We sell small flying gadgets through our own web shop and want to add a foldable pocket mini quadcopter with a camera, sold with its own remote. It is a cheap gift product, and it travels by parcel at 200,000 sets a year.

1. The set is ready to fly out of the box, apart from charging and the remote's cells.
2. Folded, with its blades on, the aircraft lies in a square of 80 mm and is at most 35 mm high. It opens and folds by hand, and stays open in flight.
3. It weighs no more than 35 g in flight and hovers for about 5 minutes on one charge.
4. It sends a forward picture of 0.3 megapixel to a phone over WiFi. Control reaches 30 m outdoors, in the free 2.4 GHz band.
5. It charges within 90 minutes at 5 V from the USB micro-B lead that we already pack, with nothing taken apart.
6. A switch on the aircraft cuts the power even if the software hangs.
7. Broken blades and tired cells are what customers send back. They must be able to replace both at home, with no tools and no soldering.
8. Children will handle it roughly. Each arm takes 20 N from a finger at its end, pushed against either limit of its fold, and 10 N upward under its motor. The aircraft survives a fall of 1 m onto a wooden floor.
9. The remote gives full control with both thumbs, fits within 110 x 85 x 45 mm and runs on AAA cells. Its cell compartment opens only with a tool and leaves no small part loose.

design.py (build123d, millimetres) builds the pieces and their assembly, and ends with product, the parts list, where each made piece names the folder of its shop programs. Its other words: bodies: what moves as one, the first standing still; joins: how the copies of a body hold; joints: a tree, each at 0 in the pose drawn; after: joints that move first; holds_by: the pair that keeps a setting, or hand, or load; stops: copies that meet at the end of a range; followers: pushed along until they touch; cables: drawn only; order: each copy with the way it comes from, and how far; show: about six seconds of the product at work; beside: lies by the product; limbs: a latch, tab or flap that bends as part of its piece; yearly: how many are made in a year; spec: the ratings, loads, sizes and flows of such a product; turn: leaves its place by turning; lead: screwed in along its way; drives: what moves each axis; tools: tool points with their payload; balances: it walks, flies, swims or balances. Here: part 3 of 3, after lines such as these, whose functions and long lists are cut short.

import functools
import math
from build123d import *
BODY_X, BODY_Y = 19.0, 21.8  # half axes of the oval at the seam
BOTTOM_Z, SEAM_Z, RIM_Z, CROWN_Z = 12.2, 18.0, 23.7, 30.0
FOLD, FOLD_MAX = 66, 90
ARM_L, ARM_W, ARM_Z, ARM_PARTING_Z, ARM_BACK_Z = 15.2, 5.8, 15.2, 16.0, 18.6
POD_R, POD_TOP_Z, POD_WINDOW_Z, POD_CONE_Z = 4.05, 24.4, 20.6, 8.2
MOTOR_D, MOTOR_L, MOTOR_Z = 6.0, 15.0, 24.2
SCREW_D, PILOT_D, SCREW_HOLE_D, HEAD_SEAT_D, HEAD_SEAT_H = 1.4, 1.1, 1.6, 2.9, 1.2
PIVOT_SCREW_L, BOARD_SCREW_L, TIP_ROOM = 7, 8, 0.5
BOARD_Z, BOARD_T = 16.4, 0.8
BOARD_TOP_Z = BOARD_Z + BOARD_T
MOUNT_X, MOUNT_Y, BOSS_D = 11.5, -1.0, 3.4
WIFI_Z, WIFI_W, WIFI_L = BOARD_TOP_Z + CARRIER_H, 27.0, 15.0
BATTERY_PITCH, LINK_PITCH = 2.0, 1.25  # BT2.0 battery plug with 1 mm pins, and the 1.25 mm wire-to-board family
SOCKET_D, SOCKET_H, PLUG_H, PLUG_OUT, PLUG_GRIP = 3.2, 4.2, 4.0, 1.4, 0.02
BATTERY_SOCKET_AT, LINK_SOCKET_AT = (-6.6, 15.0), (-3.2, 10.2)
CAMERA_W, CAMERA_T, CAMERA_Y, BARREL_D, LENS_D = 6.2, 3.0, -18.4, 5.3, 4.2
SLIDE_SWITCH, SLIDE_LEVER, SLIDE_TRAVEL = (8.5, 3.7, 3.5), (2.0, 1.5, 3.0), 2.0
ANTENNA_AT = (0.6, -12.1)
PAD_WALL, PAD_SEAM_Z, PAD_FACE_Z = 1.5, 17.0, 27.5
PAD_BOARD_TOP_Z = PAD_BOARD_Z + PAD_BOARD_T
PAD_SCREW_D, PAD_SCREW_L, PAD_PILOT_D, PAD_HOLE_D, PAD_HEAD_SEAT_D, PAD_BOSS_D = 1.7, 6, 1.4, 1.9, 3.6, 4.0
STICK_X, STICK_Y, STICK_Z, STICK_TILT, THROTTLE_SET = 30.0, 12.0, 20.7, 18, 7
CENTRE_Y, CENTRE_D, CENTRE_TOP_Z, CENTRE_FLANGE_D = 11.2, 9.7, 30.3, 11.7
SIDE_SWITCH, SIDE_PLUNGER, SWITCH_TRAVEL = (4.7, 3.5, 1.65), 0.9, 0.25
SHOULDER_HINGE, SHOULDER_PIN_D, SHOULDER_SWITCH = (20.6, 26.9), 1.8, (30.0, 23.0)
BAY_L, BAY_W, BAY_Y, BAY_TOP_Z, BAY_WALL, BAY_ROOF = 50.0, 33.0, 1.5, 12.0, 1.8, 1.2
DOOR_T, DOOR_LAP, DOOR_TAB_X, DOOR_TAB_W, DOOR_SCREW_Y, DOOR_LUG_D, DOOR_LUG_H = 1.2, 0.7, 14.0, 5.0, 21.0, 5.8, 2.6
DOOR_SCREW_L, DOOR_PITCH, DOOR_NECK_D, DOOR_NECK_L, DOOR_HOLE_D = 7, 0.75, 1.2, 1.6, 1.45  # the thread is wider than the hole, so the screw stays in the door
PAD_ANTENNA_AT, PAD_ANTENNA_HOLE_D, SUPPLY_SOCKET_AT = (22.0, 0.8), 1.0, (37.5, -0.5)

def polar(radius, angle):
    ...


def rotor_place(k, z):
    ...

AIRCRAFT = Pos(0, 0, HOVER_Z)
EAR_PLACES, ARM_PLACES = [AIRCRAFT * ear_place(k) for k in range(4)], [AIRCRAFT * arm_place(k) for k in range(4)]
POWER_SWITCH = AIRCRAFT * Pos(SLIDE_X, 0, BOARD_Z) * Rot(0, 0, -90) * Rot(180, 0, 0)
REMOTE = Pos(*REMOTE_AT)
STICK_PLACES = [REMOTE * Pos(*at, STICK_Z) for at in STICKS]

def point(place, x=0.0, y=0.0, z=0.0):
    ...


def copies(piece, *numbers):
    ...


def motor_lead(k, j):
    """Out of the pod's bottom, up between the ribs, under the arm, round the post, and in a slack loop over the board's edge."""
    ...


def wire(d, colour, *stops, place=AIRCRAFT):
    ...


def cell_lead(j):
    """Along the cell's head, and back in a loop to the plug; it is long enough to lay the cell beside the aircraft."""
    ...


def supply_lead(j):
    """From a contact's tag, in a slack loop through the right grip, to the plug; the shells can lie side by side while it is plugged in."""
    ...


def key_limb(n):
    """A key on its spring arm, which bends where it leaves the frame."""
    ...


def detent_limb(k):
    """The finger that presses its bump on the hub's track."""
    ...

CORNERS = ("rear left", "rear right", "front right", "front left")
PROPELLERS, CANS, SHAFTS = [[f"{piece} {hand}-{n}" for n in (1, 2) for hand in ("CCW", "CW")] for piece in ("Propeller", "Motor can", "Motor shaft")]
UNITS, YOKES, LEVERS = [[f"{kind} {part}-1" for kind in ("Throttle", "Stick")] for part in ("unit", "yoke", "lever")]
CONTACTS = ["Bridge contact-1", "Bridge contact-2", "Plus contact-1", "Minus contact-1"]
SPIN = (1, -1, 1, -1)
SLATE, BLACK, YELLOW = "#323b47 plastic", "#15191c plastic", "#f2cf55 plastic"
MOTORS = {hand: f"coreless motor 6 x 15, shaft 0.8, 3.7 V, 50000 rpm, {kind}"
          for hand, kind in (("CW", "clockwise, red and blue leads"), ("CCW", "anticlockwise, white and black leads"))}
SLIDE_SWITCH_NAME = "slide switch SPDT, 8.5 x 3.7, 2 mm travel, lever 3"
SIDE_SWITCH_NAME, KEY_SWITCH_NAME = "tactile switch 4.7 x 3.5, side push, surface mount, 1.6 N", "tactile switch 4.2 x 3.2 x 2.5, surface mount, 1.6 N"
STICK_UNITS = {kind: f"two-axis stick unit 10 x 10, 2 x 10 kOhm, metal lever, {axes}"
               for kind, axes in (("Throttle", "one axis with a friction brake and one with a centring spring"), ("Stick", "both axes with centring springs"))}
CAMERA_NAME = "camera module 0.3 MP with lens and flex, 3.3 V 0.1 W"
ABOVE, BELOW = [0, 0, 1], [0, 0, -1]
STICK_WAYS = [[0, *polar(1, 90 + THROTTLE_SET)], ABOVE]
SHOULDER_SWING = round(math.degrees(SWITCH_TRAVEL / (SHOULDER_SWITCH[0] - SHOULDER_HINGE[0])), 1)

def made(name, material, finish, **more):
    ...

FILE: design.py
def bought(name, sold_as, material, finish, grams, **more):
    return {name: {"bought": sold_as, "material": material, "finish": finish, "grams": grams, **more}}


product = {
    "name": "Folding pocket quadcopter with WiFi camera and remote",
    "yearly": 200000,
    "pieces": {
        **made("Tub", "ABS", SLATE), **made("Dome", "ABS", "#323b47 paint"), **made("Battery cover", "ABS", SLATE), **made("Arm", "PA6", SLATE),
        **made("Propeller CW", "PP", "#3d4753 plastic"), **made("Propeller CCW", "PP", "#3d4753 plastic"),
        **made("Guard", "PP", "#3d4753 plastic"),
        **made("Carrier", "ABS", "white plastic"), **made("Flight board", "FR4", "green plastic"),
        **made("Cell pad", "foam", "black foam"), **made("Barometer pad", "foam", "black foam"),
        **bought("Motor can CW", MOTORS["CW"], "steel", "blackened steel", 1.8), **bought("Motor shaft CW", MOTORS["CW"], "stainless steel", "steel", 0.09),
        **bought("Motor can CCW", MOTORS["CCW"], "steel", "blackened steel", 1.8), **bought("Motor shaft CCW", MOTORS["CCW"], "stainless steel", "steel", 0.09),
        **bought("Cell", "lithium polymer pouch cell 652025, 3.7 V, 220 mAh, 25 C, with a protection board that has its own thermistor, leads AWG 24", "foil pouch, lithium polymer", "silver foil", 6.3),
        **bought("WiFi module", "WiFi video module 2.4 GHz, 3.7 V 0.6 W", "circuit board", "#1d4f8a plastic", 1.8),
        **bought("Camera", CAMERA_NAME, "plastic", "black plastic", 0.35), **bought("Camera lens", CAMERA_NAME, "glass", "#12161c plastic", 0.03),
        **bought("Strain relief", "dab of hot-melt glue", "hot-melt glue", "white plastic", 0.01),
        **bought("Barometer", "pressure sensor BMP280", "steel lid on laminate", "steel", 0.01),
        **bought("Battery socket", "battery socket BT2.0, 2 poles at 2 mm, 9 A, keyed", "PA6", "white plastic", 0.2),
        **bought("Battery plug", "battery plug BT2.0, angled, 2 poles at 2 mm, 9 A, keyed", "PA6", "white plastic", 0.25),
        **bought("Charging socket", "USB micro-B receptacle with four shell legs, 5 V 1.8 A", "stainless steel and plastic", "steel", 0.2),
        **bought("Power switch", SLIDE_SWITCH_NAME, "plastic and steel", "steel", 0.24), **bought("Power lever", SLIDE_SWITCH_NAME, "plastic", "black plastic", 0.04),
        **bought("Link socket", "wire-to-board socket, 3 poles at 1.25 mm, keyed", "PA6", "white plastic", 0.1),
        **bought("Link plug", "wire-to-board plug, 3 poles at 1.25 mm, keyed", "PA6", "white plastic", 0.06),
        "Pivot screw": {"bought": f"TAPPING {SCREW_D}x{PIVOT_SCREW_L}"}, "Board screw": {"bought": f"TAPPING {SCREW_D}x{BOARD_SCREW_L}"},
        **made("Front shell", "ABS", BLACK, set=True), **made("Rear shell", "ABS", BLACK), **made("Battery door", "ABS", BLACK),
        **made("Stick skirt", "ABS", YELLOW), **made("Stick cap", "ABS", YELLOW), **made("Key cluster", "ABS", YELLOW), **made("Centre button", "ABS", YELLOW), **made("Top tab", "ABS", YELLOW),
        **made("Shoulder button", "ABS", "#5c583c plastic"),
        **made("Remote board", "FR4", "green plastic"),
        **bought("Throttle unit", STICK_UNITS["Throttle"], "plastic and steel", "steel", 2.2), **bought("Stick unit", STICK_UNITS["Stick"], "plastic and steel", "steel", 2.2),
        **bought("Throttle lever", STICK_UNITS["Throttle"], "zinc", "zinc", 0.8), **bought("Stick lever", STICK_UNITS["Stick"], "zinc", "zinc", 0.8),
        **bought("Throttle yoke", STICK_UNITS["Throttle"], "acetal", "white plastic", 0.1), **bought("Stick yoke", STICK_UNITS["Stick"], "acetal", "white plastic", 0.1),
        **bought("Supply socket", "wire-to-board socket, 2 poles at 1.25 mm, keyed", "PA6", "white plastic", 0.08),
        **bought("Supply plug", "wire-to-board plug, 2 poles at 1.25 mm, keyed", "PA6", "white plastic", 0.05),
        **bought("Side switch", SIDE_SWITCH_NAME, "plastic and steel", "steel", 0.06), **bought("Side plunger", SIDE_SWITCH_NAME, "plastic", "black plastic", 0.01),
        **bought("Key switch", KEY_SWITCH_NAME, "plastic and steel", "steel", 0.06), **bought("Key plunger", KEY_SWITCH_NAME, "plastic", "black plastic", 0.01),
        **bought("Bridge contact", "AAA battery contact, double, nub and spring 7 mm free", "steel, nickel plated", "nickel", 0.8),
        **bought("Plus contact", "AAA battery contact, nub, with solder tag", "steel, nickel plated", "nickel", 0.35),
        **bought("Minus contact", "AAA battery contact, spring 7 mm free, with solder tag", "steel, nickel plated", "nickel", 0.45),
        "AAA cell": {"bought": "CELL AAA"}, "Remote screw": {"bought": f"TAPPING {PAD_SCREW_D}x{PAD_SCREW_L}"},
        **bought("Door screw", f"captive pan-head screw for plastics {PAD_SCREW_D} x {DOOR_SCREW_L}, relieved shank", "steel", "zinc steel", 0.15,
                 threads=[{"male": True, "d": PAD_SCREW_D, "pitch": -DOOR_PITCH, "from": [0, 0, -DOOR_NECK_L], "to": [0, 0, -DOOR_SCREW_L]}]),
    },
    "bodies": {
        "body": ["Tub-1"],
        **{f"{corner} arm": [f"Arm-{k + 1}", CANS[k]] for k, corner in enumerate(CORNERS)},
        **{f"{corner} rotor": [PROPELLERS[k], SHAFTS[k]] for k, corner in enumerate(CORNERS)},
        "power lever": ["Power lever-1"],
        **{f"{side} yoke": [YOKES[k]] for k, side in enumerate(("left", "right"))},
        **{f"{side} stick": [f"Stick cap-{k + 1}", f"Stick skirt-{k + 1}", LEVERS[k]] for k, side in enumerate(("left", "right"))},
        "centre button": ["Centre button-1", "Key plunger-9"],
        "flip button": ["Shoulder button-1", "Side plunger-1"], "speed button": ["Shoulder button-2", "Side plunger-2"],
    },
    "joins": [
        *[[CANS[k], f"Arm-{k + 1}", join] for k in range(4) for join in ("snap", "press")],
        *[[dab, "Flight board-1", "glue"] for dab in copies("Strain relief", 1, 2, 3, 4)],
        *[[PROPELLERS[k], SHAFTS[k], "press"] for k in range(4)],
        ["Battery cover-1", "Tub-1", "snap"], ["Cell pad-1", "Tub-1", "glue"], ["Barometer pad-1", "Carrier-1", "glue"], ["Camera lens-1", "Camera-1", "glue"],
        *[[part, "Flight board-1", "solder"] for part in ("Battery socket-1", "Link socket-1", "Power switch-1", "Charging socket-1", "Barometer-1")],
        *[[f"{kind} plug-1", f"{kind} socket-1", "press"] for kind in ("Battery", "Link", "Supply")],  # held by their contacts, and pulled by hand
        *[[plate, "Rear shell-1", "press"] for plate in CONTACTS],  # by their barbs
        *[[f"{piece}-{k + 1}", LEVERS[k], "press"] for piece in ("Stick skirt", "Stick cap") for k in range(2)],
        *[["Front shell-1", cluster, "stake"] for cluster in copies("Key cluster", 1, 2)],
        *[[part, "Remote board-1", "solder"] for part in UNITS + ["Supply socket-1"] + copies("Side switch", 1, 2) + copies("Key switch", *range(1, 10))],
    ],

    "joints": [
        *[{"name": f"{corner} fold", "type": "hinge", "on": "body", "moves": f"{corner} arm", "at": point(EAR_PLACES[k], z=SEAM_Z), "axis": ABOVE,
           "range": [-FOLD, FOLD_MAX - FOLD], "holds_by": ["Tub-1", f"Arm-{k + 1}"]} for k, corner in enumerate(CORNERS)],
        *[{"name": f"{corner} spin", "type": "hinge", "on": f"{corner} arm", "moves": f"{corner} rotor", "at": point(rotor_place(k, MOTOR_Z)), "axis": ABOVE,
           "after": {f"{corner} fold": -FOLD}} for k, corner in enumerate(CORNERS)],  # the blades clear the dome only with the arm open
        {"name": "power", "type": "slide", "on": "body", "moves": "power lever", "at": point(POWER_SWITCH, z=SLIDE_SWITCH[2]), "axis": [0, -1, 0], "range": [0, SLIDE_TRAVEL],
         "holds_by": ["Power switch-1", "Power lever-1"]},
        *[{"name": name, "type": "hinge", "on": "body", "moves": f"{side} yoke", "at": point(STICK_PLACES[k]), "axis": [1, 0, 0],
           "range": [-STICK_TILT - now, STICK_TILT - now], "holds_by": [UNITS[k], YOKES[k]]}
          for k, (name, side, now) in enumerate((("throttle", "left", THROTTLE_SET), ("pitch", "right", 0)))],
        *[{"name": name, "type": "hinge", "on": f"{side} yoke", "moves": f"{side} stick", "at": point(STICK_PLACES[k]), "axis": [0, *polar(1, now)],
           "range": [-STICK_TILT, STICK_TILT], "holds_by": [YOKES[k], LEVERS[k]]}
          for k, (name, side, now) in enumerate((("yaw", "left", THROTTLE_SET), ("roll", "right", 0)))],
        {"name": "remote power", "type": "slide", "on": "body", "moves": "centre button", "at": point(REMOTE, 0, CENTRE_Y, PAD_FACE_Z), "axis": BELOW,
         "range": [0, SWITCH_TRAVEL], "holds_by": ["Key switch-9", "Key plunger-9"]},
        *[{"name": name, "type": "hinge", "on": "body", "moves": f"{name} button", "at": point(REMOTE, side * SHOULDER_HINGE[0], SHOULDER_HINGE[1], PAD_SEAM_Z),
           "axis": [0, 0, -side], "range": [0, SHOULDER_SWING], "holds_by": [f"Side switch-{n}", f"Side plunger-{n}"]} for name, side, n in (("flip", 1, 1), ("speed", -1, 2))],
    ],
    "stops": [{"joint": f"{corner} fold", "at": end, "between": [f"Arm-{k + 1}", "Tub-1"]} for k, corner in enumerate(CORNERS) for end in (-FOLD, FOLD_MAX - FOLD)],
    "limbs": [detent_limb(k) for k in range(4)] + [key_limb(n) for n in range(8)],
    "followers": [{"joint": f"{corner} detent", "between": ["Tub-1", f"Arm-{k + 1}"], "toward": -1} for k, corner in enumerate(CORNERS)],
    "drives": [{"joint": f"{corner} spin", "by": [CANS[k], SHAFTS[k]], "rated": 0.00045, "peak": 0.0009, "speed": 32000 * 6}
               for k, corner in enumerate(CORNERS)],
    "tools": [{"on": "Camera-1", "at": point(AIRCRAFT, 0, -BODY_Y, SEAM_Z), "payload_kg": 0}],
    "balances": True,
    "beside": ["Rear shell-1", *copies("Guard", 1, 2, 3, 4)],
    # Aircraft rails: the cell gives 3.7 V, 5.5 A at most, to J1; the motors take 0.8 A each at full speed,
    #   and the controller ramps them so that they stay under 1.3 A (2.2 A stalled).
    #   The slide switch works the gate of a 35 A MOSFET (Q5) in the cell's plus line, so it cuts motors and logic without the controller.
    #   Behind it hang the motors, the WiFi module (J2, 0.2 A, with the serial line) and the 3 V regulator (0.3 A).
    #   Each motor has minus from its own 5 A MOSFET (Q1 to Q4), by two leads through its pivot: red or white is plus, blue or black minus.
    #   The two kinds are built for opposite turns, and like kinds stand on a diagonal.
    #   A 50 milliohm shunt under each MOSFET gives the controller that motor's current: over 1.6 A (80 mV) for 0.2 s is a blocked rotor,
    #   and it stops all four, as it does on lost signal or a low cell. At the start it turns each rotor at low power first. A blocked one
    #   then stays under 1.6 A (about 1.1 A at half voltage), so this start needs a lower limit, still to be found by test.
    #   Its firmware is not part of this design.
    #   Controller, motion sensor, barometer and radio are on the flight board; the camera hangs on the module's flex.
    #   The USB socket's 5 V feeds a charger (U6, 4.2 V, 0.2 A, about 75 minutes), which lies ahead of the switch.
    # Remote rails: three AAA cells give 4.5 V, 30 mA, by a plug, a diode and the centre button's latch to a 3 V regulator; sticks and keys are on its board.
    "cables": [
        *[motor_lead(k, j) for k in range(4) for j in range(2)],
        *[cell_lead(j) for j in range(2)],
        *[wire(0.5, colour, ((x, LINK_SOCKET_AT[1], BOARD_TOP_Z + SOCKET_H + PLUG_OUT), (0, 0, 1)), ((x, 7.9, WIFI_Z + 4.2), (0, -1, 0)), ((x, 5.5, WIFI_Z + BOARD_T), (0, 0, -1)))
          for x, colour in zip((LINK_SOCKET_AT[0] + n * LINK_PITCH for n in (-1, 0, 1)), ("red", "black", "yellow"))],
        wire(0.2, "orange", ((0, CAMERA_Y + CAMERA_T, SEAM_Z + 2.5), (0, 1, 0.3)), ((0, MOUNT_Y - 7.1, WIFI_Z + BOARD_T + 0.6), (0, 1, 0))),
        # The three antennas are whips, soldered at one end and free at the other
        wire(0.5, "white", ((*ANTENNA_AT, BOARD_TOP_Z), (0, 0, 1)), ((-2.6, -12.1, 20), (-1, 0, 0.3)), ((-9.5, -8, 24.6), (-0.5, 0.8, 0.2)), ((-11.3, 0, 25), (0, 1, 0)),
             ((-8.5, 9, 25), (0.5, 0.8, 0))),
        wire(0.5, "grey", ((11, 4.5, WIFI_Z + BOARD_T), (0, 0, 1)), ((11.4, 1.5, 25), (0.1, -1, 0)), ((7, -11, 25), (-0.7, -0.7, 0)), ((-4, -13, 25.4), (-1, 0.3, 0))),
        *[supply_lead(j) for j in range(2)],
        wire(0.6, "white", ((*PAD_ANTENNA_AT, PAD_BOARD_TOP_Z), (0, 0, 1)), ((25, 0.5, 19), (1, 0, 0)), ((38, 0, 19), (1, -0.2, 0)), ((43.5, -11, 19), (0, -1, 0)), place=REMOTE),
    ],
    "order": [
        {"put": ["Tub-1"]},
        *[{"group": f"arm {n}", "steps": [{"put": [f"Arm-{n}"]}, {"put": [CANS[n - 1], SHAFTS[n - 1]], "from": ABOVE, "travel": 20}]} for n in range(1, 5)],
        *[{"put": [f"@arm {n}"], "from": ABOVE, "travel": 22} for n in range(1, 5)],
        {"group": "flight board", "steps": [
            {"put": ["Flight board-1"]}, {"put": ["Charging socket-1", "Link socket-1", "Barometer-1"], "from": ABOVE, "travel": 6},
            {"put": ["Battery socket-1"], "from": BELOW, "travel": 6}, {"put": ["Power switch-1", "Power lever-1"], "from": BELOW, "travel": 6}]},
        {"put": ["@flight board"], "from": ABOVE, "travel": 18},
        {"put": copies("Strain relief", 1, 2, 3, 4), "from": ABOVE, "travel": 8},  # dispensed hot, once the leads are soldered
        {"group": "carrier", "steps": [{"put": ["Carrier-1"]}, {"put": ["Barometer pad-1"], "from": BELOW, "travel": 6}]},
        {"put": ["@carrier"], "from": ABOVE, "travel": 12},
        {"put": ["WiFi module-1"], "from": ABOVE, "travel": 10},
        {"put": copies("Board screw", 1, 2), "from": ABOVE, "travel": 14},
        {"put": ["Camera-1", "Camera lens-1"], "from": ABOVE, "travel": 14},
        {"put": ["Link plug-1"], "from": ABOVE, "travel": 12},
        {"put": ["Dome-1"], "from": ABOVE, "travel": 16},
        {"put": copies("Pivot screw", 1, 2, 3, 4), "from": BELOW, "travel": 12},
        {"put": ["Cell pad-1", "Battery plug-1"], "from": BELOW, "travel": 10},
        {"put": ["Cell-1"], "from": BELOW, "travel": 12},  # it comes with the plug on its lead
        {"put": ["Battery cover-1"], "from": BELOW, "travel": 16},
        {"put": PROPELLERS, "from": ABOVE, "travel": 8},
        {"group": "remote board", "steps": [
            {"put": ["Remote board-1"]},
            *[{"put": [f"{fixed}-{n}", f"{moving}-{n}"], "from": ABOVE, "travel": 8}
              for fixed, moving, numbers in (("Key switch", "Key plunger", range(1, 10)), ("Side switch", "Side plunger", (1, 2))) for n in numbers],
            {"put": ["Supply socket-1"], "from": BELOW, "travel": 6},
            *[{"put": list(parts), "from": ABOVE, "travel": 8} for parts in zip(UNITS, YOKES, LEVERS)],
            *[{"put": [f"Stick skirt-{n}"], "from": way, "travel": 18} for n, way in enumerate(STICK_WAYS, 1)]]},
        {"group": "remote back", "steps": [
            {"put": ["Rear shell-1"]}, {"put": CONTACTS, "from": BELOW, "travel": 18}]},
        {"group": "remote", "steps": [
            {"put": ["Front shell-1"]},
            {"put": ["Key cluster-1", "Key cluster-2", "Centre button-1", "Top tab-1"], "from": BELOW, "travel": 18},
            {"put": ["@remote board"], "from": BELOW, "travel": 28},
            {"put": copies("Remote screw", 1, 2, 3, 4), "from": BELOW, "travel": 10},
            {"put": copies("Shoulder button", 1, 2), "from": BELOW, "travel": 12},
            {"put": ["Supply plug-1"], "from": BELOW, "travel": 8},  # it comes on the rear shell's leads
            {"put": ["@remote back"], "from": BELOW, "travel": 14},
            {"put": copies("Remote screw", 5, 6, 7, 8), "from": BELOW, "travel": 24},
            {"put": copies("AAA cell", 1, 2, 3), "from": BELOW, "travel": 14},
            {"put": ["Battery door-1"], "turn": {"at": point(REMOTE, 0, BAY_Y - BAY_W / 2 - DOOR_LAP, DOOR_T), "axis": [1, 0, 0], "angle": -20},
             "from": [0, *polar(1, -20)], "travel": 12},
            {"put": ["Door screw-1"], "from": BELOW, "travel": 10, "lead": DOOR_PITCH, "at": point(REMOTE, 0, DOOR_SCREW_Y)},  # it is screwed through the lug
            *[{"put": [f"Stick cap-{n}"], "from": way, "travel": 8} for n, way in enumerate(STICK_WAYS, 1)]]},
        {"put": ["@remote"], "from": ABOVE, "travel": 45},
        {"put": copies("Guard", 1, 2, 3, 4), "from": ABOVE, "travel": 30},  # laid beside the aircraft; they go on its open arms from below
    ],
    "show": [
        {"move": {f"{corner} fold": -FOLD for corner in CORNERS}, "seconds": 1.5},
        {"move": {"power": SLIDE_TRAVEL}, "seconds": 0.4},
        {"move": {"throttle": -20, **{f"{corner} spin": 720 * way for corner, way in zip(CORNERS, SPIN)}}, "seconds": 1.3},
        {"move": {"pitch": -12, "roll": 10, "yaw": -10, **{f"{corner} spin": 3600 * way for corner, way in zip(CORNERS, SPIN)}}, "seconds": 2.8, "steady": True},
    ],
    "spec": {
        "grams": 31.4 + 55,  # the aircraft flies at 31.4 g with its guards; the remote with its cells is counted in; both are estimates
        "volts": 3.7, "watts": 9.6, "run_hours": 0.084,  # the aircraft in hover, with its guards
        # A finger's push against a stop, and under a pod
        "loads": [{"joint": "rear left fold", "newtons": 20}, {"on": "Arm-2", "newtons": 10, "way": ABOVE, "at": point(ARM_PLACES[1], ARM_L, 0, POD_CONE_Z)}],
    },
}
